# Wooden solar car kit

**Who needs it and why**
- Children from 8 years, at home and in science classes, who build a four-wheeled toy car and see sunlight move it.
- It should look like a small racing car.

**What it must do**
- A child builds it without tools, glue or soldering.
- The whole drive stays in sight on the finished car.
- In full sun, on a smooth level floor, it starts by itself and reaches at least 0.5 m/s.
- It has no battery. Power comes from the panel that our other kits use: 2 V, 80 mA, 0.16 W, 54 x 54 x 2.7 mm, flat back, leads fitted.
- Wearing parts can be changed at home without tools.

**Size and strength**
- Built, it fits a display box of 160 x 110 x 75 mm inside.
- Mass: 100 g at most.
- It survives a child's hand leaning on the middle of the car with 100 N, and 30 N down anywhere on its highest part.
- It is used indoors and outdoors in dry weather.
- Toy safety to EN 71, for 8 years and over.

**Business**
- 30,000 kits a year.
- Works cost: 4 dollars a kit, packed.
- We are a laser-cut wooden toy maker. There is money for three small moulds at most.
- Packing is done by hand, so the fewer loose items to count, the better.

## Design

## Living on 0.16 W

The panel decides the drive. An ordinary small toy motor often needs more than 80 mA just to turn. I choose a flat type 300 solar motor, 24.4 mm across and 12.3 mm long with a 2 mm shaft. It gives about 0.27 mN m at 1,600 rpm, and 0.5 mN m from rest on 80 mA.

For the load I take a heavy car, 88 g. Body weight and belt pull press the 2 mm axles into their holes with about 1 N: 0.35 x 1 N x 1 mm = 0.35 mN m. Rolling adds 0.015 x 0.86 N x 18 mm = 0.23 mN m. The axle therefore needs 0.58 mN m running and about 0.68 mN m to start. With the wheels straight on the motor shaft, rolling alone would take 0.23 of the motor's 0.27 mN m, so it needs a reduction.

## A rubber band as the gearbox

Gears would need their centres held closely by plates that a child presses together. A rubber band forgives a few tenths of a millimetre, is quiet, and shows plainly what drives what.

After friction in the motor's bushes and bending of the band, 0.17 mN m is left running and 0.36 mN m starting. The ratio must be at least 0.58 / 0.17 = 3.4. Groove roots of 3.8 and 18 mm, with a 1.2 mm square band, give 19.2 / 5.0 = 3.84. The axle gets 0.65 mN m running and 1.38 mN m starting. The 21 mm pulley still clears the floor by 7.5 mm.

On 36 mm wheels, 1,600 / 3.84 = 417 rpm gives 0.8 m/s.

The centres are 26.1 mm apart. A band of 26 mm inside diameter is stretched 8 % and pulls on the shafts with 0.30 N. To pass the motor's full starting torque takes a difference of 0.38 mN m / 2.5 mm = 0.15 N between the strands. With 148 degrees of wrap, that takes a friction of about 0.4, which rubber on plastic should give. A tighter band would load the bushes and use up the small running margin.

## Plates instead of a block

A solid wooden wedge looks right, but the side outline of about 2,140 mm² at 41 mm width makes 88 cm³, or 40 g of light wood. Two plates of that outline weigh about 6 g. The block would take the car past 100 g and hide the drive. A moulded body would use up the moulds that the wheels and pulleys need.

So the body is laser-cut 3 mm plywood: a deck, two upright sides 38 mm apart, a wing and a nose plate that tie the sides together, and two rails that carry the axles. All the plates hang in one sheet by small bridges, so the packer counts one item. A gauge strip hangs there too.

The motor sits in the left side above the rear axle, its shaft pointing inward. The band runs between the sides and through a notch in the deck. The right side has a 20 x 15 mm window beside the small pulley. The panel lies ahead of the motor on a 17 degree slope. With the sun overhead, the slope costs 1 - cos 17° = 4 % of the light. A level panel above the motor would shorten the car but cover the drive.

## Joints that a thumb can close

A plain tenon in laser-cut wood is loose or too tight, depending on the kerf. Each tenon is therefore 0.1 mm short at each end and has a small rounded node there that bites 0.1 mm into the mortise. I estimate 20 to 45 N to press one home. Mortises are as wide as the sheet is thick, so each batch of plywood must be measured.

The motor seat works alike: a 24.6 mm hole with five nodes that stand on 24.1 mm. The rails slide over four deck tabs, and a T-shaped key locks each tab.

The wing is locked in the same way. A press on a tip's rear corner pulls the nearer wing tenon with 24 N, and grip alone may give only 20 N. Both wing tenons therefore stand 6 mm out of the wing, and a small key through each holds it down.

## Axles, wheels and a leaning hand

The axles are stock 2 x 95 mm hard-drawn steel rods that turn in 2.4 mm holes in the rails. Ball bearings would cut friction, but four in each kit work against the 4 dollars.

With 100 N on the middle of the car, each wheel carries 25 N about 10.2 mm outside the rail's middle. That is 255 N mm on a 2 mm rod, or 325 MPa, which hard-drawn C45 should bear: it yields above about 550 MPa. In the rail, 25 N x 30.5 mm = 760 N mm gives about 12 MPa across the tab slot, against roughly 30 MPa for basswood plywood on edge.

The wheels are moulded in black PP, which stretches over the rod without cracking. One mould serves 120,000 wheels a year. Their blind bores cover the rod ends and set the end float at 1 mm. The two pulleys are acetal and need side slides for their grooves. That makes three moulds.

## Wires without solder

Panel and motor come with leads. The child twists the stripped ends together in pairs. The panel's leads are first stuck to the underside of the foam tape, so that a tug does not reach the solder pads. A stalled motor can draw little more than the panel's 80 mA, so there is no fuse. Shade is the switch.

## Building it and changing the band

1. Press the left side down over the standing motor, then press on the small pulley until the shaft's tip meets its shoulder.
2. Press both sides into the deck.
3. Push the large pulley down the standing rear axle until it stops on the 41.4 mm gauge strip.
4. Hold that axle under the deck and slide on the right rail.
5. Loop the band over the axle's free end and both pulleys. Slide on the left rail and press in the keys.
6. Pass the front axle through and press on the wheels.
7. Add the wing and its two small keys, then the nose plate, tape, leads and panel.

To change the band, the two left wheels, two keys and the left rail come off.

## Check against the brief

- **No tools, glue or soldering:** met in layout. A wheel needs about 90 N by the palm against the table, which is a lot for an eight-year-old: to be tested, with a shorter grip in the bore if it is too much.
- **Drive in sight:** met, through the window and the open rear.
- **Racing car look:** served by the wedge, wing and spoked wheels; to be tried on children.
- **Start and speed:** to be tested. I expect 0.8 m/s and twice the torque needed to start. The running margin is only 0.65 against 0.58 mN m, so carpet or haze will stop the car. With the sun behind it and 24° off overhead, the panel gives 80 x cos 41° = 60 mA, only just enough to start. The slope must be flatter, or the buyer must say how low a sun counts.
- **Panel:** met; it feeds the motor directly.
- **Box:** met at 143 x 99 x 71 mm.
- **Mass:** met by estimate, at about 80 g, and below 90 g with heavy plywood.
- **100 N on the middle:** to be tested; the sums above allow it for the rods and rails, but leave out the panel, which a hand meets first. Its bending across the 38 mm between the sides must still be worked out. A hand over one axle doubles the rod's stress to 650 MPa and may bend it. That stays open: a 2.5 mm rod would see about 330 MPa but rub more, so the buyer must say whether such a hand counts.
- **30 N on the wing:** to be tested. At a tip the wood sees about 25 MPa. At a tip's rear corner the nearer tenon must hold 24 N, which its key takes without relying on grip: 24 N / (2 x 1.9 x 3 mm) gives 2 MPa in the wood beside the key. The side across from the pressed tip is pulled up with 15 N. That asks up to 18 N of its rear tenon in the deck, close to the 20 N at the low end of the grip. Unless pull tests show more, that tenon needs a key too. The wing tenons' tops are the car's highest points, and pass 30 N straight down into the sides.
- **Dry use:** met; the plywood is bare and must not get wet.
- **EN 71:** to be tested. The bare twisted wire ends and the tops of the wing tenons need a close look.
- **Wearing parts:** not shown. To reach the band, fingers must pull off two wheels that went on with about 90 N, and each removal loosens the wheels' grip a little. To be tested; if it fails, the left rail needs open axle slots.
- **4 dollars:** not costed; motor, panel and laser time must be priced before release. Stock rods, plain bearings, a single sheet and untooled plates serve it. Laser time works against it, at an estimated 4.7 minutes a kit, or 2,350 hours a year.
- **Three moulds:** met.
- **Few loose items:** served by the single sheet, which leaves 14 items to count.

design.py (build123d, millimetres) builds the pieces and their assembly, and ends with product, the parts list, where each made piece names the folder of its shop programs. Its other words: bodies: what moves as one, the first standing still; joins: how the copies of a body hold; joints: a tree, each at 0 in the pose drawn; couples: gears, screws, belts and cables; rolls: how it runs on the floor; cables: drawn only; order: each copy with the way it comes from, and how far; show: about six seconds of the product at work; along: threaded on before the wire is fixed; in_place: wound, tied or threaded where it sits; carries: the load of its use; yearly: how many are made in a year; spec: the ratings, loads, sizes and flows of such a product; drives: what moves each axis; tolerances: datums, sizes and fits that matter, by piece.

FILE: design.py
"""Wooden solar car kit with belt drive. +x is forward from the rear axle, +y is the car's left."""
import math

from build123d import *


# Plywood joints
PLY = 3
TENON_PLAY = 0.1  # at each end of a tenon; a mortise is as wide as the sheet is thick
NODE_R, NODE_BITE = 0.5, 0.1  # a crush node on each end holds a tenon, and a thumb presses it home with 20 to 45 N
LEAD_IN = 0.5  # chamfer on a tenon's end
TENON_H = 2.6  # just short of the nose plate's upper face
CORNER_R = 10  # deck, wing and nose plate
NIB_W, NIB_H = 0.5, 0.15  # what is left of a bridge that held a plate in the kit's sheet

# Axles
WHEELBASE = 107
AXLE_D = 2
AXLE_L = 95
AXLE_CHAMFER = 0.3
AXLE_HOLE = 2.4  # plain bearing in the rail
GUIDE_BORE, BORE_LEAD_IN, BORE_RAMP = 2.1, 0.3, 0.4  # the way into wheels and pulleys, before they grip
END_FLOAT = 1

# Wheel: z runs from the open inner rim to the spoke face
WHEEL_R = 18
WHEEL_W = 14
WHEEL_WALL = 1.3
DRAFT = 1.5
PARTING_Z = 4.7  # the step in the tread
TREAD_STEP = 0.3  # height of ribs and inner blocks
RIBS, RIB_W, RIB_L = 100, 0.7, 3
LUGS, LUG_W, BLOCK_W = 20, 3.2, 3
LUG_TOP, LUG_CHAMFER = 13, 1
SHOULDER_Z, SHOULDER_R = 12.2, 3
BEAD_R, BEAD_Z = 13.4, 13.2
FACE_R, FACE_T = 12.4, 2.2
SPOKES, SPOKE_W = 6, 2.2
WINDOW_IN, WINDOW_OUT, WINDOW_CORNER = 5.2, 10.5, 1
STUD_R, STUD_D, STUD_DEPTH = 3.5, 1.2, 0.8  # dummy bolt holes
CAP_R, CAP_GROOVE, CAP_DEPTH = 2.1, 0.6, 0.4
HUB_D, HUB_OUT = 4.6, 2  # the hub stands out to run against the rail
PRESS_BORE, PRESS_BORE_BAND, HUB_GRIP = 1.9, 0.05, 4  # grips the end of the 2 mm axle over its whole band, and is pressed home with the palm
BORE_DRAFT = 0.5
GUSSET_T, GUSSET_H, GUSSET_L, GUSSET_FROM = 0.9, 6, 7, 1.8  # behind each spoke
LEAN = math.tan(math.radians(DRAFT))
FACE_BACK = WHEEL_W - FACE_T
BAND_TOP = PARTING_Z + RIB_L
BAND_R = WHEEL_R - TREAD_STEP  # between the ribs
BAND_END_R = BAND_R - RIB_L * LEAN
CARCASS_R = BAND_R - 2 * TREAD_STEP  # between lugs and blocks
RIM_R = CARCASS_R - 2 * PARTING_Z * LEAN
ROOM_R = RIM_R - WHEEL_WALL + TREAD_STEP

# Deck
DECK_TOP = 29
DECK_REAR, DECK_FRONT, DECK_W = -11.5, 120, 60
NOTCH_W = 22
NOTCH_FRONT, NOTCH_R = 17, 2
TAB_PITCH, TAB_W, TAB_L, TAB_R = 46, 12, 11, 3
TAB_X = [WHEELBASE / 2 + way * TAB_PITCH / 2 for way in (-1, 1)]
WHEEL_Y = DECK_W / 2 + PLY + END_FLOAT / 2 + HUB_OUT  # the wheels' open rims

# Rails and keys
RAIL_W, RAIL_MID = 11.6, 27.2
RAIL_DROOP, RAIL_BEND_R = 35, 10
RAIL_SLOT_LONG, RAIL_SLOT_HIGH = 0.6, 0.3  # play round a tab, which rests on the slot's floor
RAIL_NIB_X = 20
KEY_H, KEY_STEM_W, KEY_R = 4.5, 7, 0.6
KEY_STEM_L, KEY_TAPER = 5.5, 0.6

# Sides: heights count from the deck's top
SIDE_Y = 19
SIDE_REAR = -5.5
SIDE_FRONT = 108
SIDE_BACK_H = 24  # the back leans forward above this
FOOT_X, FOOT_L = (25.5, 78), 12
SLOPE, SLOPE_TOP = 17, (22, 27.9)
WINDOW_D, WINDOW_H, WINDOW_AT = 20, 15, (9.3, 15.5)
FEET = [(x, FOOT_L) for x in FOOT_X]  # middle and length of each tenon in the deck
MOTOR_FEET = [(15.5, 32), FEET[1]]  # the long one runs on under the motor, and closes the ring round its seat
MOTOR_SIDE_REAR = -8.5  # leaves 5 mm of wood behind the seat

# Wing and nose plate: x counts from the middle of their mortises
WING_AT, WING_TILT = (8.7, 33.1), 3
WING_SEAT = 8
WING_SPAN, WING_FRONT, WING_BACK, WING_TIP = 80, 13, -9.3, -18
WING_GAP, WING_TENON, WING_NIB_X = 61, 7, -4
WING_TENON_H = 9  # stands out above the wing, where a key locks it
WING_SLOT, WING_KEY_W = 3, 8  # the slot starts at the wing's upper face, and is as high as the sheet is thick
NOSE_AT = 82.8  # down the slope
NOSE_FRONT, NOSE_BACK, NOSE_TENON = 11, -8.7, 10

# Motor: type 300 can with a 2 mm shaft, at its catalogue sizes
MOTOR_X, MOTOR_Z, MOTOR_FACE_Y = 9, 42.5, 10.7
MOTOR_D, MOTOR_L, MOTOR_EDGE_R = 24.4, 12.3, 0.9
MOTOR_BOSS_D, MOTOR_BOSS_H, MOTOR_BUSH_D = 6, 1.2, 4.6
MOTOR_SHAFT_L, MOTOR_SHAFT_CHAMFER = 8, 0.2
MOTOR_SHAFT_IN = 11
MOTOR_HOLE_D = 1.4
MOTOR_HOLES = [(8.3, 24), (8.3, -30), (6.6, 87)]  # radius and angle of each opposite pair
MOTOR_ODD_HOLE = (9.2, 177)
MOTOR_HOLE_DEPTH, MOTOR_SHAFT_PLAY = 2, 0.04
CAN_WALL, END_CAP_SUNK, END_CAP_HOLE_R, DOME_TAPER = 0.6, 0.3, 6.8, 15
DIMPLE_R, DIMPLE_ANGLE, DIMPLE_L, DIMPLE_W, DIMPLE_DEPTH = 7.5, 60, 6, 3.5, 0.7
RIVET_R, RIVET_ANGLE, RIVET_D, VENT_R, VENT_L, VENT_W = 8.2, 22, 2.2, 3.8, 3, 1
STAKES, STAKE_ANGLE, STAKE_W = 4, 45, 2.5
SEAT_PLAY, SEAT_NODES, SEAT_BITE = 0.1, 5, 0.15  # crush nodes in the seat hold the can with 45 to 85 N
OUTLET_W, OUTLET_H, OUTLET_PITCH = 5, 1, 2.4  # where the leads leave
OUTLET_L = MOTOR_FACE_Y + MOTOR_L - SIDE_Y - PLY / 2  # the motor goes in until its outlet meets the side

# Belt drive
BAND, BAND_Y = 1.2, 4.1
BAND_FREE_D = 26  # inside, as it lies round and slack
GROOVE_FLOOR, GROOVE_MOUTH, GROOVE_R = 1.9, 2.4, 0.3  # the two floors take up the axle's end float
SMALL_D, SMALL_FRONT, SIGHT_HOLE = 6.4, 2.2, 1.2
SMALL_ROOT, SMALL_HUB_D, SMALL_BACK = 3.8, 4.6, 3
SMALL_SHOULDER = BAND_Y - (MOTOR_FACE_Y - MOTOR_SHAFT_L)  # the shaft's tip stops here, which sets the band's plane
LARGE_D, LARGE_ROOT, LARGE_W = 21, 18, 4
LARGE_WALL, LARGE_HUB_D, LARGE_HUB_L = 1.3, 4.6, 8
# Narrow ribs in both pulleys crush on the plain 2 mm shafts: about 35 N to press on, and 28 N mm or more to turn, against a drive of 1.4 N mm
CRUSH_BORE, CRUSH_RIBS, CRUSH_W, CRUSH_L = 1.9, 3, 0.25, 3.8
GAUGE_L = AXLE_L / 2 - BAND_Y - LARGE_W / 2  # from the axle's left end to the large pulley's back
CENTRES = math.hypot(MOTOR_X, MOTOR_Z - WHEEL_R)
HALF_WRAP = math.acos((LARGE_ROOT - SMALL_ROOT) / 2 / CENTRES)  # on the small pulley
RATIO = (LARGE_ROOT + BAND) / (SMALL_ROOT + BAND)

# Solar panel: x runs down the slope
PANEL_AT = 36.6  # down the slope
PANEL_W, PANEL_BOARD, PANEL_T, PANEL_EDGE = 54, 1, 2.7, 3.5
CELLS, CELL_PITCH, CELL_GAP, CELL_L, CELL_X, CELL_T = 4, 10.5, 0.2, 39, 1.5, 0.2
RIBBON_W, FINGERS, FINGER_W, FINGER_END = 1.5, 7, 0.2, 1.3
PAD_X, PAD_Y, PAD_D = 16, 5, 4
TAPE_L, TAPE_W, TAPE_T, TAPE_R = 50, 10, 1, 1

# Leads
PANEL_LEAD_D, MOTOR_LEAD_D, TWIST_D = 1.3, 0.9, 1
FRONT_TWIST = (30, 14, 57), (30, 14, 63)  # root and tip of the bare twisted ends
REAR_TWIST = (24.5, 11, 61.5), (20, 13, 61)
STUCK_X = (-3, -7, -11)  # here the panel's leads are stuck under the left tape, which relieves the pads
PLUS_STUCK_Y, MINUS_STUCK_Y = 16.5, 14.5
PLUS_WAY = (41, 16, 48.5), (35, 15, 48.5), (31, 14, 51.5)  # under the panel
MINUS_WAY = (41, 13.5, 48.5), (33.5, 11.5, 47), (27.5, 11, 50), (26, 11, 55.5)
BLACK_WAY = (26.5, 22, 42.5), (30, 22.5, 47.5), (30, 22.5, 52), (30, 19, 55.5)  # outside the motor side
RED_WAY = (25.5, 22, 45.5), (27.5, 23, 50), (28.5, 22, 56.5), (27, 17.5, 61), (26, 14, 62)

ON_BASE = (Align.CENTER, Align.CENTER, Align.MIN)
WING_PLACE = Location(WING_AT, WING_TILT)
SLOPE_PLACE = Location(SLOPE_TOP, -SLOPE)


def nib():
    """Stands across an edge that runs along x."""
    with BuildSketch(mode=Mode.PRIVATE) as stub:
        Rectangle(NIB_W, 2 * NIB_H)
    return stub.sketch


def tenon(length, height, taper=(LEAD_IN, LEAD_IN)):
    """Stands on y = 0, for a mortise of that length. taper."""
    half = length / 2 - TENON_PLAY
    edge = [(half, 0), (half, height - taper[1]), (half - taper[0], height)]
    with BuildSketch(mode=Mode.PRIVATE) as outline:
        Polygon(*edge, *[(-x, y) for x, y in reversed(edge)], align=None)
        with Locations((0, PLY / 2)), GridLocations(length + 2 * (NODE_BITE - NODE_R), 0, 2, 1):
            Circle(NODE_R)
    return outline.sketch


def side_outline(rear, feet):
    """The wedge that both sides share, with its four tenons."""
    tip_height = SLOPE_TOP[1] - (SIDE_FRONT - SLOPE_TOP[0]) * math.tan(math.radians(SLOPE))
    seat_front, seat_back = [tuple((WING_PLACE * Pos(way * WING_SEAT, 0)).position)[:2] for way in (1, -1)]
    with BuildSketch(mode=Mode.PRIVATE) as outline:
        Polygon((rear, 0), (SIDE_FRONT, 0), (SIDE_FRONT, tip_height), SLOPE_TOP, seat_front, seat_back,
                (rear, SIDE_BACK_H), align=None)
        for x, length in feet:
            with Locations(Location((x, 0), 180)):
                add(tenon(length, PLY))
        with Locations(WING_PLACE):
            add(tenon(WING_TENON, WING_TENON_H))
        with Locations(WING_PLACE * Pos(0, PLY)):  # slot for the wing's key
            Rectangle(WING_SLOT, PLY, align=(Align.CENTER, Align.MIN), mode=Mode.SUBTRACT)
        with Locations(SLOPE_PLACE * Pos(NOSE_AT, 0)):
            add(tenon(NOSE_TENON, TENON_H))
        with Locations(WING_PLACE * Pos(0, WING_TENON_H), *[(x, -PLY) for x, _ in feet]):
            add(nib())
    return outline.sketch


def make_deck():
    with BuildPart() as deck:
        with BuildSketch():
            with Locations(((DECK_REAR + DECK_FRONT) / 2, 0)):
                RectangleRounded(DECK_FRONT - DECK_REAR, DECK_W, CORNER_R)
            with Locations(*[(x, 0) for x in TAB_X]):
                RectangleRounded(TAB_W, DECK_W + 2 * TAB_L, TAB_R)
                with GridLocations(0, DECK_W + 3 * PLY, 1, 2):  # key slots, flush with the rails' outer faces
                    Rectangle(KEY_STEM_W, PLY, mode=Mode.SUBTRACT)
            for y, feet in ((-SIDE_Y, FEET), (SIDE_Y, MOTOR_FEET)):
                for x, length in feet:
                    with Locations((x, y)):
                        Rectangle(length, PLY, mode=Mode.SUBTRACT)
            with Locations((DECK_REAR, 0)):  # room for the band and the large pulley
                RectangleRounded(2 * (NOTCH_FRONT - DECK_REAR), NOTCH_W, NOTCH_R, mode=Mode.SUBTRACT)
            with Locations((DECK_FRONT, 0), *[(DECK_REAR, way * (NOTCH_W / 2 + PLY)) for way in (-1, 1)]):
                add(nib(), rotation=90)
        extrude(amount=PLY)
    return deck.part


def make_window_side():
    with BuildPart() as side:
        with BuildSketch(mode=Mode.PRIVATE) as window:
            Circle(WINDOW_D / 2)
            Rectangle(WINDOW_D, WINDOW_H, mode=Mode.INTERSECT)
        with BuildSketch():
            add(side_outline(SIDE_REAR, FEET))
            with Locations(WINDOW_AT):
                add(window.sketch, mode=Mode.SUBTRACT)
        extrude(amount=PLY)
    return side.part


def make_motor_side():
    with BuildPart() as side:
        with BuildSketch():
            add(side_outline(MOTOR_SIDE_REAR, MOTOR_FEET))
            with Locations((MOTOR_X, MOTOR_Z - DECK_TOP)):  # seat of the type 300 can, 24.4 mm
                Circle(MOTOR_D / 2 + SEAT_PLAY, mode=Mode.SUBTRACT)
                with PolarLocations(MOTOR_D / 2 - SEAT_BITE + NODE_R, SEAT_NODES, start_angle=90):
                    Circle(NODE_R)
        extrude(amount=PLY)
    return side.part


def make_rail():
    """The origin is the rear axle's hole."""
    rise = RAIL_MID - WHEEL_R
    run = rise / math.tan(math.radians(RAIL_DROOP))
    with BuildPart() as rail:
        with BuildSketch():
            with BuildLine(mode=Mode.PRIVATE) as middle:
                FilletPolyline((0, 0), (run, rise), (WHEELBASE - run, rise), (WHEELBASE, 0), radius=RAIL_BEND_R)
            SlotArc(middle.wire(), RAIL_W)
            with Locations((0, 0), (WHEELBASE, 0)):
                Circle(AXLE_HOLE / 2, mode=Mode.SUBTRACT)
            with Locations(*[(x, DECK_TOP - PLY - WHEEL_R) for x in TAB_X]):
                Rectangle(TAB_W + RAIL_SLOT_LONG, PLY + RAIL_SLOT_HIGH, align=(Align.CENTER, Align.MIN), mode=Mode.SUBTRACT)
            with Locations((RAIL_NIB_X, rise + RAIL_W / 2), (WHEELBASE - RAIL_NIB_X, rise - RAIL_W / 2)):
                add(nib())
        extrude(amount=PLY)
    return rail.part


def make_key(head_w=TAB_W, stem_w=KEY_STEM_W):
    with BuildPart() as key:
        with BuildSketch() as outline:
            Rectangle(head_w, KEY_H, align=(Align.CENTER, Align.MIN))
            fillet(outline.vertices().group_by(Axis.Y)[-1], KEY_R)
            add(tenon(stem_w, KEY_STEM_L, taper=(KEY_TAPER, KEY_STEM_L - PLY)), rotation=180)
            with Locations((0, KEY_H), (0, -KEY_STEM_L)):
                add(nib())
        extrude(amount=PLY)
    return key.part


def make_wing_key():
    """Lies flat on the wing, with its stem through a side's tenon."""
    return make_key(WING_KEY_W, WING_SLOT)


def make_wing():
    """The face grain runs along the span, as it does in the nose plate."""
    with BuildPart() as wing:
        with BuildSketch() as outline:
            with Locations((WING_TIP, 0)):
                Rectangle(WING_FRONT - WING_TIP, WING_SPAN, align=(Align.MIN, Align.CENTER))
            fillet(outline.vertices().group_by(Axis.X)[-1], CORNER_R)
            with Locations((WING_BACK, 0)):
                RectangleRounded(WING_GAP, WING_GAP, CORNER_R, align=(Align.MAX, Align.CENTER), mode=Mode.SUBTRACT)
            with GridLocations(0, 2 * SIDE_Y, 1, 2):
                Rectangle(WING_TENON, PLY, mode=Mode.SUBTRACT)
            with Locations((WING_NIB_X, 0)), GridLocations(0, WING_SPAN, 1, 2):
                add(nib())
        extrude(amount=PLY)
    return wing.part


def make_nose_plate():
    with BuildPart() as nose:
        with BuildSketch() as outline:
            with Locations((NOSE_BACK, 0)):
                Rectangle(NOSE_FRONT - NOSE_BACK, DECK_W, align=(Align.MIN, Align.CENTER))
            fillet(outline.vertices().group_by(Axis.X)[-1], CORNER_R)
            with GridLocations(0, 2 * SIDE_Y, 1, 2):
                Rectangle(NOSE_TENON, PLY, mode=Mode.SUBTRACT)
            with GridLocations(0, DECK_W, 1, 2):
                add(nib())
        extrude(amount=PLY)
    return nose.part


def make_axle():
    with BuildPart() as axle:
        Cylinder(AXLE_D / 2, AXLE_L)
        chamfer(axle.edges().filter_by(GeomType.CIRCLE), AXLE_CHAMFER)
    return axle.part


def wheel_room():
    """Section of the wheel's hollow inner side."""
    corner = (ROOM_R - (SHOULDER_Z - WHEEL_WALL) * LEAN, SHOULDER_Z - WHEEL_WALL)
    with BuildSketch(mode=Mode.PRIVATE) as room:
        Polygon((0, 0), (ROOM_R, 0), corner, (FACE_R, corner[1]), (FACE_R - 1, FACE_BACK), (0, FACE_BACK), align=None)
        fillet(room.vertices().sort_by_distance(corner)[0], SHOULDER_R - WHEEL_WALL)
    return room.sketch


def wheel_body():
    """Carcass, spoke face and hub, without the tread."""
    shoulder = (CARCASS_R - 2 * (SHOULDER_Z - BAND_TOP) * LEAN, SHOULDER_Z)
    bore_floor = AXLE_L / 2 - WHEEL_Y  # the axle stops here, which sets the end float
    mouth_z, grip_z = BORE_LEAD_IN - HUB_OUT, bore_floor - HUB_GRIP
    mouth_r = GUIDE_BORE / 2 + (grip_z - mouth_z) * math.tan(math.radians(BORE_DRAFT))
    with BuildPart(mode=Mode.PRIVATE) as body:
        with BuildSketch(Plane.XZ) as carcass:
            Polygon((0, 0), (RIM_R, 0), (CARCASS_R, PARTING_Z), (BAND_R, PARTING_Z), (BAND_END_R, BAND_TOP), (CARCASS_R, BAND_TOP),
                    shoulder, (BEAD_R, SHOULDER_Z), (BEAD_R - TREAD_STEP, BEAD_Z), (FACE_R + 0.1, BEAD_Z), (FACE_R, WHEEL_W),
                    (0, WHEEL_W), align=None)
            fillet(carcass.vertices().sort_by_distance(shoulder)[0], SHOULDER_R)
            add(wheel_room(), mode=Mode.SUBTRACT)
            hub_root = (HUB_D / 2 + (FACE_BACK + HUB_OUT) * LEAN / 2, FACE_BACK)
            Polygon((0, -HUB_OUT), (HUB_D / 2, -HUB_OUT), hub_root, (0, FACE_BACK), align=None)
            fillet(carcass.vertices().sort_by_distance(hub_root)[0], WHEEL_WALL / 2)
            Polygon((0, -HUB_OUT), (mouth_r + BORE_LEAD_IN, -HUB_OUT), (mouth_r, mouth_z), (GUIDE_BORE / 2, grip_z - BORE_RAMP),
                    (PRESS_BORE / 2, grip_z), (PRESS_BORE / 2, bore_floor), (0, bore_floor), align=None, mode=Mode.SUBTRACT)
            with Locations((CAP_R - CAP_GROOVE / 2, WHEEL_W - CAP_DEPTH / 2)):  # groove round the hub cap
                Trapezoid(CAP_GROOVE, CAP_DEPTH, 80, rotation=180, mode=Mode.SUBTRACT)
        revolve(axis=Axis.Z)
        # A gusset behind each spoke
        with BuildPart(mode=Mode.PRIVATE) as gusset:
            with BuildSketch(Plane.XY.offset(FACE_BACK)):
                Rectangle(GUSSET_L, GUSSET_T + 0.2, align=(Align.MIN, Align.CENTER))
            with BuildSketch(Plane.XY.offset(FACE_BACK - GUSSET_H)):
                Rectangle(HUB_D / 2 - GUSSET_FROM, GUSSET_T, align=(Align.MIN, Align.CENTER))
            loft()
        with PolarLocations(GUSSET_FROM, SPOKES, start_angle=180 / SPOKES):
            add(gusset.part)
        # Windows between the spokes, and dummy bolt holes
        with BuildSketch(mode=Mode.PRIVATE) as window:
            Circle(WINDOW_OUT)
            half = WINDOW_OUT * math.tan(math.pi / SPOKES)
            with Locations((SPOKE_W / 2 / math.sin(math.pi / SPOKES), 0)):
                Polygon((0, 0), (WINDOW_OUT, -half), (WINDOW_OUT, half), align=None, mode=Mode.INTERSECT)
            Rectangle(2 * WINDOW_IN, 2 * WINDOW_OUT, mode=Mode.SUBTRACT)
            fillet(window.vertices(), WINDOW_CORNER)
        with BuildSketch(Plane.XY.offset(WHEEL_W)):
            with PolarLocations(0, SPOKES):
                add(window.sketch)
        extrude(amount=-FACE_T, taper=DRAFT, mode=Mode.SUBTRACT)
        with BuildSketch(Plane.XY.offset(WHEEL_W)):
            with PolarLocations(STUD_R, SPOKES):
                Circle(STUD_D / 2)
        extrude(amount=-STUD_DEPTH, taper=2 * DRAFT, mode=Mode.SUBTRACT)
    return body.part


def tread_pitch():
    """One shoulder lug outboard of the parting and one shallow block inboard, half a pitch apart."""
    lug_corner = (BAND_END_R - 3 * (LUG_TOP - BAND_TOP) * LEAN, LUG_TOP)
    with BuildPart(mode=Mode.PRIVATE) as tread:
        with BuildSketch(Plane.XY.offset(BAND_TOP)):
            with PolarLocations(FACE_R, 1, start_angle=180 / LUGS):
                Rectangle(WHEEL_R - FACE_R, LUG_W, align=(Align.MIN, Align.CENTER))
        extrude(amount=WHEEL_W - BAND_TOP, taper=2 * DRAFT)
        with BuildSketch(Plane.XY.offset(PARTING_Z)):
            with Locations((WHEEL_R, 0)):
                Rectangle(2 * WHEEL_WALL, BLOCK_W, align=(Align.MAX, Align.CENTER))
        extrude(amount=-PARTING_Z, taper=DRAFT)
        with BuildSketch(Plane.XZ) as envelope:
            Polygon((RIM_R - TREAD_STEP, 0), (RIM_R + TREAD_STEP, 0), (CARCASS_R + TREAD_STEP, PARTING_Z), (BAND_END_R - 0.1, BAND_TOP),
                    lug_corner, (BEAD_R + 1, LUG_TOP), (BEAD_R, SHOULDER_Z), (BEAD_R, SHOULDER_Z - TREAD_STEP),
                    (CARCASS_R - WHEEL_WALL, SHOULDER_Z - WHEEL_WALL), align=None)
            chamfer(envelope.vertices().sort_by_distance(lug_corner)[0], LUG_CHAMFER)
        revolve(axis=Axis.Z, mode=Mode.INTERSECT)
    return tread.part


def make_wheel():
    with BuildPart(mode=Mode.PRIVATE) as rib:
        with BuildSketch(Plane.XY.offset(PARTING_Z)):
            Rectangle(2 * TREAD_STEP, RIB_W, align=(Align.MAX, Align.CENTER))
        extrude(amount=RIB_L, taper=DRAFT)
    with BuildPart() as wheel:
        add(wheel_body())
        pitch = tread_pitch()
        with PolarLocations(0, LUGS):
            add(pitch)
        with PolarLocations(WHEEL_R, RIBS):
            add(rib.part)
    return wheel.part


def groove(outside_d, root_d):
    """Section of a pulley's groove, about y = 0."""
    with BuildSketch(mode=Mode.PRIVATE) as section:
        Polygon((root_d / 2, -GROOVE_FLOOR / 2), (outside_d / 2, -GROOVE_MOUTH / 2), (outside_d / 2, GROOVE_MOUTH / 2),
                (root_d / 2, GROOVE_FLOOR / 2), align=None)
        fillet(section.vertices().group_by(Axis.X)[0], GROOVE_R)
    return section.sketch


def ribbed_bore(depth):
    """The room for a 2 mm shaft, from its mouth on z = 0: lead-in, guide bore, and crush ribs along the last part."""
    wall, crest, start = GUIDE_BORE / 2, CRUSH_BORE / 2, depth - CRUSH_L
    root = 2 * wall - crest
    with BuildPart(mode=Mode.PRIVATE) as rib:
        with BuildSketch(Plane.XZ):
            Polygon((crest, depth), (crest, start), (root, start - BORE_RAMP), (root, depth), align=None)
        extrude(amount=CRUSH_W / 2, both=True)
    with BuildPart(mode=Mode.PRIVATE) as bore:
        with BuildSketch(Plane.XZ):
            Polygon((0, 0), (wall + BORE_LEAD_IN, 0), (wall, BORE_LEAD_IN), (wall, depth), (0, depth), align=None)
        revolve(axis=Axis.Z)
        with PolarLocations(0, CRUSH_RIBS):
            add(rib.part, mode=Mode.SUBTRACT)
    return bore.part


def make_motor_pulley():
    """The groove lies on z = 0; the motor is on the -z side. The shaft's tip shows in the sight hole when it is home."""
    with BuildPart() as pulley:
        with BuildSketch(Plane.XZ) as section:
            Polygon((SIGHT_HOLE / 2, -SMALL_BACK), (SMALL_HUB_D / 2, -SMALL_BACK), (SMALL_HUB_D / 2, -SMALL_FRONT),
                    (SMALL_D / 2, -SMALL_FRONT), (SMALL_D / 2, SMALL_FRONT), (SIGHT_HOLE / 2, SMALL_FRONT), align=None)
            chamfer(section.vertices().group_by(Axis.X)[-1], BORE_LEAD_IN)
            add(groove(SMALL_D, SMALL_ROOT), mode=Mode.SUBTRACT)
        revolve(axis=Axis.Z)
        with Locations((0, 0, -SMALL_BACK)):
            add(ribbed_bore(SMALL_BACK + SMALL_SHOULDER), mode=Mode.SUBTRACT)
    return pulley.part


def make_axle_pulley():
    """The groove lies on z = 0; the hub stands out of the flat face, and the back is cored out. The axle enters at the back."""
    face, floor = LARGE_W / 2, LARGE_W / 2 - LARGE_WALL
    hub, hub_end, rim_in = LARGE_HUB_D / 2, LARGE_HUB_L - face, LARGE_ROOT / 2 - LARGE_WALL
    with BuildPart() as pulley:
        with BuildSketch(Plane.XZ) as section:
            Polygon((0, hub_end), (0, -face), (hub - 0.1, -face), (hub, floor), (rim_in - 0.1, floor),
                    (rim_in, -face), (LARGE_D / 2, -face), (LARGE_D / 2, face), (hub, face), (hub - 0.1, hub_end), align=None)
            roots = [section.vertices().sort_by_distance(at)[0] for at in ((hub, floor), (rim_in, floor), (hub, face))]
            fillet(roots, LARGE_WALL / 2)
            add(groove(LARGE_D, LARGE_ROOT), mode=Mode.SUBTRACT)
        revolve(axis=Axis.Z)
        with Locations((0, 0, -face)):
            add(ribbed_bore(LARGE_HUB_L), mode=Mode.SUBTRACT)
    return pulley.part


def make_drive_band():
    """As stretched: the large pulley turns about z at the origin, the small one lies along +x."""
    wrap = math.degrees(HALF_WRAP)
    with BuildPart() as band:
        with BuildSketch():
            for grow, mode in ((BAND, Mode.ADD), (0, Mode.SUBTRACT)):
                with BuildLine():
                    large = CenterArc((0, 0), LARGE_ROOT / 2 + grow, wrap, 360 - 2 * wrap)
                    small = CenterArc((CENTRES, 0), SMALL_ROOT / 2 + grow, -wrap, 2 * wrap)
                    Line(large @ 1, small @ 0)
                    Line(small @ 1, large @ 0)
                make_face(mode=mode)
        extrude(amount=BAND / 2, both=True)
    return band.part


def make_motor():
    """The can's front lies on z = 0, the shaft points to +z."""
    back = Plane(origin=(0, 0, -MOTOR_L), z_dir=(0, 0, -1), x_dir=(1, 0, 0))
    with BuildPart() as motor:
        with Locations((0, 0, -MOTOR_L)):
            Cylinder(MOTOR_D / 2, MOTOR_L, align=ON_BASE)
        fillet(motor.edges().sort_by(Axis.Z)[-1], MOTOR_EDGE_R)
        Cylinder(MOTOR_BOSS_D / 2, MOTOR_BOSS_H, align=ON_BASE)
        Cylinder(MOTOR_BUSH_D / 2, 2 * MOTOR_BOSS_H, mode=Mode.SUBTRACT)
        Cylinder((AXLE_D + MOTOR_SHAFT_PLAY) / 2, 2 * MOTOR_SHAFT_IN, mode=Mode.SUBTRACT)
        for radius, angle in MOTOR_HOLES:
            with PolarLocations(radius, 2, start_angle=angle):
                Hole(MOTOR_HOLE_D / 2, depth=MOTOR_HOLE_DEPTH)
        with PolarLocations(MOTOR_ODD_HOLE[0], 1, start_angle=MOTOR_ODD_HOLE[1]):
            Hole(MOTOR_HOLE_D / 2, depth=MOTOR_HOLE_DEPTH)
        # End cap: staked in below the can's rim, with its bearing dome, holes, vents, dimples and rivet marks
        with BuildSketch(back):
            Circle(MOTOR_D / 2 - CAN_WALL)
            Circle(MOTOR_BOSS_D / 2, mode=Mode.SUBTRACT)
            with PolarLocations(MOTOR_D / 2, STAKES, start_angle=STAKE_ANGLE):
                Rectangle(STAKE_W, STAKE_W)
        extrude(amount=-END_CAP_SUNK, mode=Mode.SUBTRACT)
        with BuildSketch(back):
            Circle(MOTOR_BUSH_D / 2)
        extrude(amount=MOTOR_BOSS_H, taper=DOME_TAPER)
        with BuildSketch(back):
            with PolarLocations(END_CAP_HOLE_R, 2):
                Circle(MOTOR_HOLE_D / 2)
            with PolarLocations(VENT_R, 2, start_angle=90):
                SlotOverall(VENT_L, VENT_W, rotation=90)
        extrude(amount=-MOTOR_HOLE_DEPTH, mode=Mode.SUBTRACT)
        with BuildSketch(back):
            with PolarLocations(DIMPLE_R, 2, start_angle=DIMPLE_ANGLE):
                SlotOverall(DIMPLE_L, DIMPLE_W, rotation=90)
            with PolarLocations(RIVET_R, 4, start_angle=RIVET_ANGLE):
                Circle(RIVET_D / 2)
        extrude(amount=-DIMPLE_DEPTH, mode=Mode.SUBTRACT)
        with Locations((MOTOR_D / 2, 0, -MOTOR_L)):
            Box(2 * OUTLET_H, OUTLET_W, OUTLET_L, align=ON_BASE)
    return motor.part


def make_motor_bush():
    with BuildPart() as bush:
        with BuildSketch(Plane.XY.offset(-MOTOR_BOSS_H)):
            Circle(MOTOR_BUSH_D / 2)
            Circle((AXLE_D + MOTOR_SHAFT_PLAY) / 2, mode=Mode.SUBTRACT)
        extrude(amount=2 * MOTOR_BOSS_H - END_CAP_SUNK)
    return bush.part


def make_motor_shaft():
    with BuildPart() as shaft:
        with Locations((0, 0, -MOTOR_SHAFT_IN)):
            Cylinder(AXLE_D / 2, MOTOR_SHAFT_IN + MOTOR_SHAFT_L, align=ON_BASE)
        chamfer(shaft.edges().sort_by(Axis.Z)[-1], MOTOR_SHAFT_CHAMFER)
    return shaft.part


def cell_strips():
    with BuildSketch(mode=Mode.PRIVATE) as strips:
        with Locations((CELL_X, 0)), GridLocations(0, CELL_PITCH, 1, CELLS):
            Rectangle(CELL_L, CELL_PITCH - CELL_GAP)
    return strips.sketch


def cell_combs():
    """Each cell's ribbon, with the fingers that run down from it."""
    with BuildSketch(mode=Mode.PRIVATE) as combs:
        with Locations((CELL_X - CELL_L / 2, 0)), GridLocations(0, CELL_PITCH, 1, CELLS):
            Rectangle(RIBBON_W, CELL_PITCH - CELL_GAP, align=(Align.MAX, Align.CENTER))
            with GridLocations(0, CELL_PITCH / FINGERS, 1, FINGERS):
                Rectangle(CELL_L - FINGER_END, FINGER_W, align=(Align.MIN, Align.CENTER))
    return combs.sketch


def make_solar_panel():
    """The board with its cushion of epoxy; the back lies on z = 0."""
    with BuildPart() as panel:
        for plane, mode in ((Plane.XZ, Mode.ADD), (Plane.YZ, Mode.INTERSECT)):
            with BuildSketch(plane):
                Rectangle(PANEL_W, PANEL_BOARD, align=(Align.CENTER, Align.MIN))
                Rectangle(PANEL_W - 2 * PANEL_EDGE, PANEL_T, align=(Align.CENTER, Align.MIN))
                with BuildLine():
                    flat = Line((PANEL_EDGE - PANEL_W / 2, PANEL_T), (PANEL_W / 2 - PANEL_EDGE, PANEL_T))
                    foot = Line((-PANEL_W / 2, PANEL_BOARD), (PANEL_W / 2, PANEL_BOARD))
                    TangentArc(flat @ 0, foot @ 0, tangent=(-1, 0))
                    TangentArc(flat @ 1, foot @ 1, tangent=(1, 0))
                make_face()
            extrude(amount=PANEL_W, both=True, mode=mode)
        with BuildSketch(Plane.XY.offset(PANEL_T)):
            add(cell_strips())
            add(cell_combs())
        extrude(amount=-CELL_T, mode=Mode.SUBTRACT)
        with Locations((PAD_X, -PAD_Y), (PAD_X, PAD_Y)):
            Cylinder(PAD_D / 2, CELL_T, align=ON_BASE, mode=Mode.SUBTRACT)
    return panel.part


def make_solar_cells():
    with BuildPart() as cells:
        with BuildSketch(Plane.XY.offset(PANEL_T)):
            add(cell_strips())
            add(cell_combs(), mode=Mode.SUBTRACT)
        extrude(amount=-CELL_T)
    return cells.part


def make_panel_conductors():
    with BuildPart() as conductors:
        with BuildSketch(Plane.XY.offset(PANEL_T)):
            add(cell_combs())
        extrude(amount=-CELL_T)
        with Locations((PAD_X, -PAD_Y), (PAD_X, PAD_Y)):  # solder pads
            Cylinder(PAD_D / 2, CELL_T, align=ON_BASE)
    return conductors.part


def make_panel_tape():
    with BuildPart() as tape:
        with BuildSketch():
            RectangleRounded(TAPE_L, TAPE_W, TAPE_R)
        extrude(amount=TAPE_T)
    return tape.part

UPRIGHT = (90, 0, 0)  # a piece's z points to the car's right
ON_WING = Location((WING_AT[0], 0, DECK_TOP + WING_AT[1]), (0, -WING_TILT, 0))
ON_SLOPE = Location((SLOPE_TOP[0], 0, DECK_TOP + SLOPE_TOP[1]), (0, SLOPE, 0))
ON_PANEL = ON_SLOPE * Location((PANEL_AT, 0, TAPE_T))
ON_MOTOR = Location((MOTOR_X, MOTOR_FACE_Y, MOTOR_Z), UPRIGHT)
BAND_ANGLE = math.degrees(math.atan2(MOTOR_Z - WHEEL_R, MOTOR_X))

if __name__ == "__main__":
    rail, key, axle, wheel, tape = make_rail(), make_key(), make_axle(), make_wheel(), make_panel_tape()
    wing_key = make_wing_key()
    assembly = Compound(children=[
        Location((0, 0, DECK_TOP - PLY)) * make_deck(),  # Deck-1
        Location((0, PLY / 2 - SIDE_Y, DECK_TOP), UPRIGHT) * make_window_side(),  # Window side-1
        Location((0, PLY / 2 + SIDE_Y, DECK_TOP), UPRIGHT) * make_motor_side(),  # Motor side-1
        Location((0, -DECK_W / 2, WHEEL_R), UPRIGHT) * rail,  # Rail-1
        Location((WHEELBASE, DECK_W / 2, WHEEL_R), (90, 180, 0)) * rail,  # Rail-2
        *[Location((x, y, DECK_TOP), UPRIGHT) * key for y in (-DECK_W / 2 - PLY, DECK_W / 2 + 2 * PLY) for x in TAB_X],  # Key
        ON_WING * make_wing(),  # Wing-1
        ON_WING * Location((0, -SIDE_Y - PLY / 2, PLY), (0, 0, 180)) * wing_key,  # Wing key-1
        ON_WING * Location((0, SIDE_Y + PLY / 2, PLY)) * wing_key,  # Wing key-2
        ON_SLOPE * Location((NOSE_AT, 0, 0)) * make_nose_plate(),  # Nose plate-1
        Location((0, 0, WHEEL_R), UPRIGHT) * axle,  # Axle-1
        Location((WHEELBASE, 0, WHEEL_R), UPRIGHT) * axle,  # Axle-2
        Location((0, -WHEEL_Y, WHEEL_R), (90, 0, 0)) * wheel,  # Wheel-1
        Location((0, WHEEL_Y, WHEEL_R), (-90, 0, 0)) * wheel,  # Wheel-2
        Location((WHEELBASE, -WHEEL_Y, WHEEL_R), (90, 0, 0)) * wheel,  # Wheel-3
        Location((WHEELBASE, WHEEL_Y, WHEEL_R), (-90, 0, 0)) * wheel,  # Wheel-4
        Location((0, BAND_Y, WHEEL_R), UPRIGHT) * make_axle_pulley(),  # Axle pulley-1
        Location((MOTOR_X, BAND_Y, MOTOR_Z), UPRIGHT) * make_motor_pulley(),  # Motor pulley-1
        Location((0, BAND_Y, WHEEL_R), (90, 0, BAND_ANGLE)) * make_drive_band(),  # Drive band-1
        ON_MOTOR * make_motor(),  # Motor-1
        ON_MOTOR * make_motor_bush(),  # Motor bush-1
        ON_MOTOR * make_motor_shaft(),  # Motor shaft-1
        *[ON_SLOPE * Location((PANEL_AT, y, 0)) * tape for y in (-SIDE_Y, SIDE_Y)],  # Panel tape
        ON_PANEL * make_solar_panel(),  # Solar panel-1
        ON_PANEL * make_solar_cells(),  # Solar cells-1
        ON_PANEL * make_panel_conductors(),  # Panel conductors-1
    ])

MOTOR = "small brushed DC motor 300, 2 V 55 mA, 2200 rpm, with leads"
PANEL = "small solar panel 2 V 80 mA 0.16 W, 54 x 54 x 2.7, epoxy, with leads"
SHAFT = f"plain model shaft {AXLE_D} x {AXLE_L}, hard-drawn steel, nickel plated, with chamfered ends"
MOTOR_RATED, MOTOR_STARTING, MOTOR_RPM = 0.00027, 0.0005, 1600
BELT = f"square drive band {BAND} x {BAND}, {BAND_FREE_D} inside diameter ({math.pi * BAND_FREE_D / 2:.0f} lay-flat), 40 Shore A"
# The band is stretched 8 % and pulls with 0.3 N: enough to pass the starting torque, and little enough for the bearings.
RUBBER_G = 0.5  # N/mm2 at 40 Shore A
BAND_PATH = 2 * CENTRES * math.sin(HALF_WRAP) + (SMALL_ROOT + BAND) * HALF_WRAP + (LARGE_ROOT + BAND) * (math.pi - HALF_WRAP)
STRETCH = BAND_PATH / (math.pi * (BAND_FREE_D + BAND))
BAND_PULL = 2 * RUBBER_G * BAND ** 2 * (STRETCH - STRETCH ** -2) * math.sin(HALF_WRAP)
BUSH_LOAD = BAND_PULL * (1 + 2 * (MOTOR_FACE_Y - BAND_Y) / MOTOR_SHAFT_IN)  # both of the motor's bushes, under the overhung pulley
BUSH_RUNNING, BUSH_STARTING, BAND_FLEX = 0.12, 0.18, 0.00002  # friction in the bushes, and N m lost in bending the band
KEYS = [f"Key-{n}" for n in range(1, 5)]
UP, DOWN, LEFT, RIGHT = [0, 0, 1], [0, 0, -1], [0, 1, 0], [0, -1, 0]
OFF_SLOPE = [math.sin(math.radians(SLOPE)), 0, math.cos(math.radians(SLOPE))]
OFF_WING = [-math.sin(math.radians(WING_TILT)), 0, math.cos(math.radians(WING_TILT))]


def plywood(folder):
    return {"folder": folder, "material": "plywood", "finish": "#f6e3cb plywood"}  # bare basswood


def at_axle(motor_torque, friction):
    """N m that reach the rear axle. Axle holes and tyres take about 0.58 mN m of it on a level floor, and 0.68 to start."""
    return round((motor_torque - friction * BUSH_LOAD * AXLE_D / 2000 - BAND_FLEX) * RATIO, 5)


def from_pad(pad_y, stuck_y):
    """A panel lead's way from its pad and along the tape's free underside."""
    spots = [(PAD_X, pad_y, 0), ((PAD_X + STUCK_X[0]) / 2, (pad_y + 3 * stuck_y) / 4, -TAPE_T),
             *[(x, stuck_y, -TAPE_T) for x in STUCK_X]]
    return [tuple((ON_PANEL * Pos(x, y, z - PANEL_LEAD_D / 2)).position) for x, y, z in spots]


def at_outlet(way):
    return tuple((ON_MOTOR * Pos(MOTOR_D / 2 + OUTLET_H, way * OUTLET_PITCH / 2, OUTLET_L / 2 - MOTOR_L)).position)


def lead(d, finish, *points):
    """A wire on the chassis; at each point it heads from the point before toward the next."""
    through = []
    for k, point in enumerate(points):
        heading = (Vector(points[min(k + 1, len(points) - 1)]) - Vector(points[max(k - 1, 0)])).normalized()
        through.append(["chassis", [round(v, 2) for v in point], [round(v, 2) for v in heading]])
    return {"d": d, "finish": finish, "through": through}


product = {
    "name": "Wooden solar car kit",
    "yearly": 30000,
    "pieces": {
        "Deck": plywood("deck"),
        "Window side": plywood("window_side"),
        "Motor side": plywood("motor_side"),
        "Rail": plywood("rail"),
        "Key": plywood("key"),
        "Wing": plywood("wing"),
        "Wing key": plywood("wing_key"),
        "Nose plate": plywood("nose_plate"),
        "Axle": {"bought": SHAFT, "material": "steel C45", "finish": "nickel", "grams": 2.3},
        "Wheel": {"folder": "wheel", "material": "PP", "finish": "black plastic"},
        "Axle pulley": {"folder": "axle_pulley", "material": "acetal (POM)", "finish": "white plastic"},
        "Motor pulley": {"folder": "motor_pulley", "material": "acetal (POM)", "finish": "#f5823c plastic"},
        "Panel tape": {"folder": "panel_tape", "material": "foam", "finish": "white foam"},
        "Drive band": {"bought": BELT, "material": "rubber NR", "finish": "#e0a31e rubber", "grams": 0.15},
        "Motor": {"bought": MOTOR, "material": "steel", "finish": "zinc steel", "grams": 21.3},
        "Motor bush": {"bought": MOTOR, "material": "sintered bronze", "finish": "bronze", "grams": 0.2},
        "Motor shaft": {"bought": MOTOR, "material": "steel", "finish": "steel", "grams": 0.5},
        "Solar panel": {"bought": PANEL, "material": "fibreglass and epoxy", "finish": "black plastic", "grams": 10.8},
        "Solar cells": {"bought": PANEL, "material": "silicon", "finish": "#262a55 plastic", "grams": 0.8},
        "Panel conductors": {"bought": PANEL, "material": "tinned copper", "finish": "tinned", "grams": 0.4},
    },
    "tolerances": {"Wheel": {"features": [{"at": [0, 0, AXLE_L / 2 - WHEEL_Y - HUB_GRIP / 2], "d": PRESS_BORE,
                                           "size": [-PRESS_BORE_BAND, PRESS_BORE_BAND]}]}},
    "bodies": {
        "chassis": ["Deck-1"],
        "rotor": ["Motor shaft-1", "Motor pulley-1"],
        "rear wheels": ["Axle-1", "Axle pulley-1", "Wheel-1", "Wheel-2"],
        "front wheels": ["Axle-2", "Wheel-3", "Wheel-4"],
    },
    "joins": [
        *[[plate, side, "press"] for plate in ("Deck-1", "Wing-1", "Nose plate-1") for side in ("Window side-1", "Motor side-1")],
        *[[key, "Deck-1", "press"] for key in KEYS],
        ["Wing key-1", "Window side-1", "press"], ["Wing key-2", "Motor side-1", "press"],
        ["Motor-1", "Motor side-1", "press"],
        ["Motor pulley-1", "Motor shaft-1", "press"],
        ["Axle pulley-1", "Axle-1", "press"],
        ["Wheel-1", "Axle-1", "press"], ["Wheel-2", "Axle-1", "press"],
        ["Wheel-3", "Axle-2", "press"], ["Wheel-4", "Axle-2", "press"],
        ["Solar cells-1", "Solar panel-1", "glue"],
        # The tape is self-adhesive on both faces, with no separate glue
        ["Panel tape-1", "Window side-1", "glue"], ["Panel tape-1", "Solar panel-1", "glue"],
        ["Panel tape-2", "Motor side-1", "glue"], ["Panel tape-2", "Solar panel-1", "glue"],
    ],
    "joints": [
        {"name": "motor", "type": "hinge", "on": "chassis", "moves": "rotor", "at": [MOTOR_X, MOTOR_FACE_Y, MOTOR_Z], "axis": LEFT},
        {"name": "rear axle", "type": "hinge", "on": "chassis", "moves": "rear wheels", "at": [0, 0, WHEEL_R], "axis": LEFT},
        {"name": "front axle", "type": "hinge", "on": "chassis", "moves": "front wheels", "at": [WHEELBASE, 0, WHEEL_R], "axis": LEFT},
    ],
    "couples": [{"follows": "motor", "drive": "rear axle", "between": ["Motor pulley-1", "Axle pulley-1"], "belt": "Drive band-1"}],
    "drives": [{"joint": "rear axle", "by": ["Motor-1", "Motor shaft-1"], "rated": at_axle(MOTOR_RATED, BUSH_RUNNING),
                "peak": at_axle(MOTOR_STARTING, BUSH_STARTING), "speed": round(6 * MOTOR_RPM / RATIO)}],
    "rolls": {"along": [1, 0, 0], "wheels": [["rear axle", "Wheel-1"], ["rear axle", "Wheel-2"], ["front axle", "Wheel-3"], ["front axle", "Wheel-4"]],
              "driven_by": "rear axle"},
    # One supply rail: the panel gives 2 V and 80 mA in full sun, straight to the motor, which runs on about 50 mA and starts on 60.
    # A stall or a short takes little more than those 80 mA, so there is no fuse.
    # Plus pad, thick red lead, twist, thin black lead, motor, thin red lead, twist, thick yellow lead, minus pad.
    # There is no switch or controller: shade stops the car, and the leads are paired so that it runs forward.
    "cables": [
        lead(PANEL_LEAD_D, "#8c2a2e plastic", *from_pad(PAD_Y, PLUS_STUCK_Y), *PLUS_WAY, FRONT_TWIST[0]),
        lead(MOTOR_LEAD_D, "black plastic", at_outlet(-1), *BLACK_WAY, FRONT_TWIST[0]),
        lead(TWIST_D, "tinned", *FRONT_TWIST),
        lead(MOTOR_LEAD_D, "#e0344e plastic", at_outlet(1), *RED_WAY, REAR_TWIST[0]),
        lead(PANEL_LEAD_D, "#f2b53c plastic", *from_pad(-PAD_Y, MINUS_STUCK_Y), *MINUS_WAY, REAR_TWIST[0]),
        lead(TWIST_D, "tinned", *REAR_TWIST),
    ],
    "order": [
        {"put": ["Deck-1"]},
        {"group": "motor unit", "steps": [
            {"put": ["Motor-1", "Motor bush-1", "Motor shaft-1"]},
            {"put": ["Motor side-1"], "from": RIGHT, "travel": 25},  # pressed down over the standing motor, as far as its outlet
            {"put": ["Motor pulley-1"], "from": RIGHT, "travel": 10}]},
        {"put": ["@motor unit"], "from": UP, "travel": 10},
        {"put": ["Window side-1"], "from": UP, "travel": 10},
        # The axle stands on the table beside the gauge strip from the kit's sheet, and the pulley is pushed down until it stops on that.
        {"group": "drive axle", "steps": [
            {"put": ["Axle-1"]},
            {"put": ["Axle pulley-1"], "from": RIGHT, "travel": 60}]},
        {"put": ["@drive axle"], "from": DOWN, "travel": 20},  # held in the fingers until the rails are on
        {"put": ["Rail-1"], "from": RIGHT, "travel": 20},  # over the axle's end and the deck's tabs
        # The band is endless: it goes over the axle's free left end and onto both pulleys before the left rail shuts it in.
        # To change it later, the two left wheels, two keys and the left rail come off.
        {"put": ["Drive band-1"], "in_place": "wound"},
        {"put": ["Rail-2"], "from": LEFT, "travel": 20},
        {"put": KEYS, "from": UP, "travel": 12},
        {"put": ["Axle-2"], "from": RIGHT, "travel": AXLE_L},
        {"put": ["Wheel-1", "Wheel-3"], "from": RIGHT, "travel": 20},
        {"put": ["Wheel-2", "Wheel-4"], "from": LEFT, "travel": 20},
        {"put": ["Wing-1"], "from": OFF_WING, "travel": 10},
        {"put": ["Wing key-1"], "from": RIGHT, "travel": 12},
        {"put": ["Wing key-2"], "from": LEFT, "travel": 12},
        {"put": ["Nose plate-1"], "from": OFF_SLOPE, "travel": 10},
        {"put": ["Panel tape-1", "Panel tape-2"], "from": OFF_SLOPE, "travel": 10},
        {"put": ["Solar panel-1", "Solar cells-1", "Panel conductors-1"], "from": OFF_SLOPE, "travel": 20},
    ],
    "show": [{"move": {"rear axle": 720}, "seconds": 6}],
    "carries": [{"on": ["Deck-1"], "newtons": 100}],
    "spec": {"grams": 80, "volts": 2, "watts": 0.16, "loads": [{"on": "Wing-1", "newtons": 30, "way": DOWN}]},
}
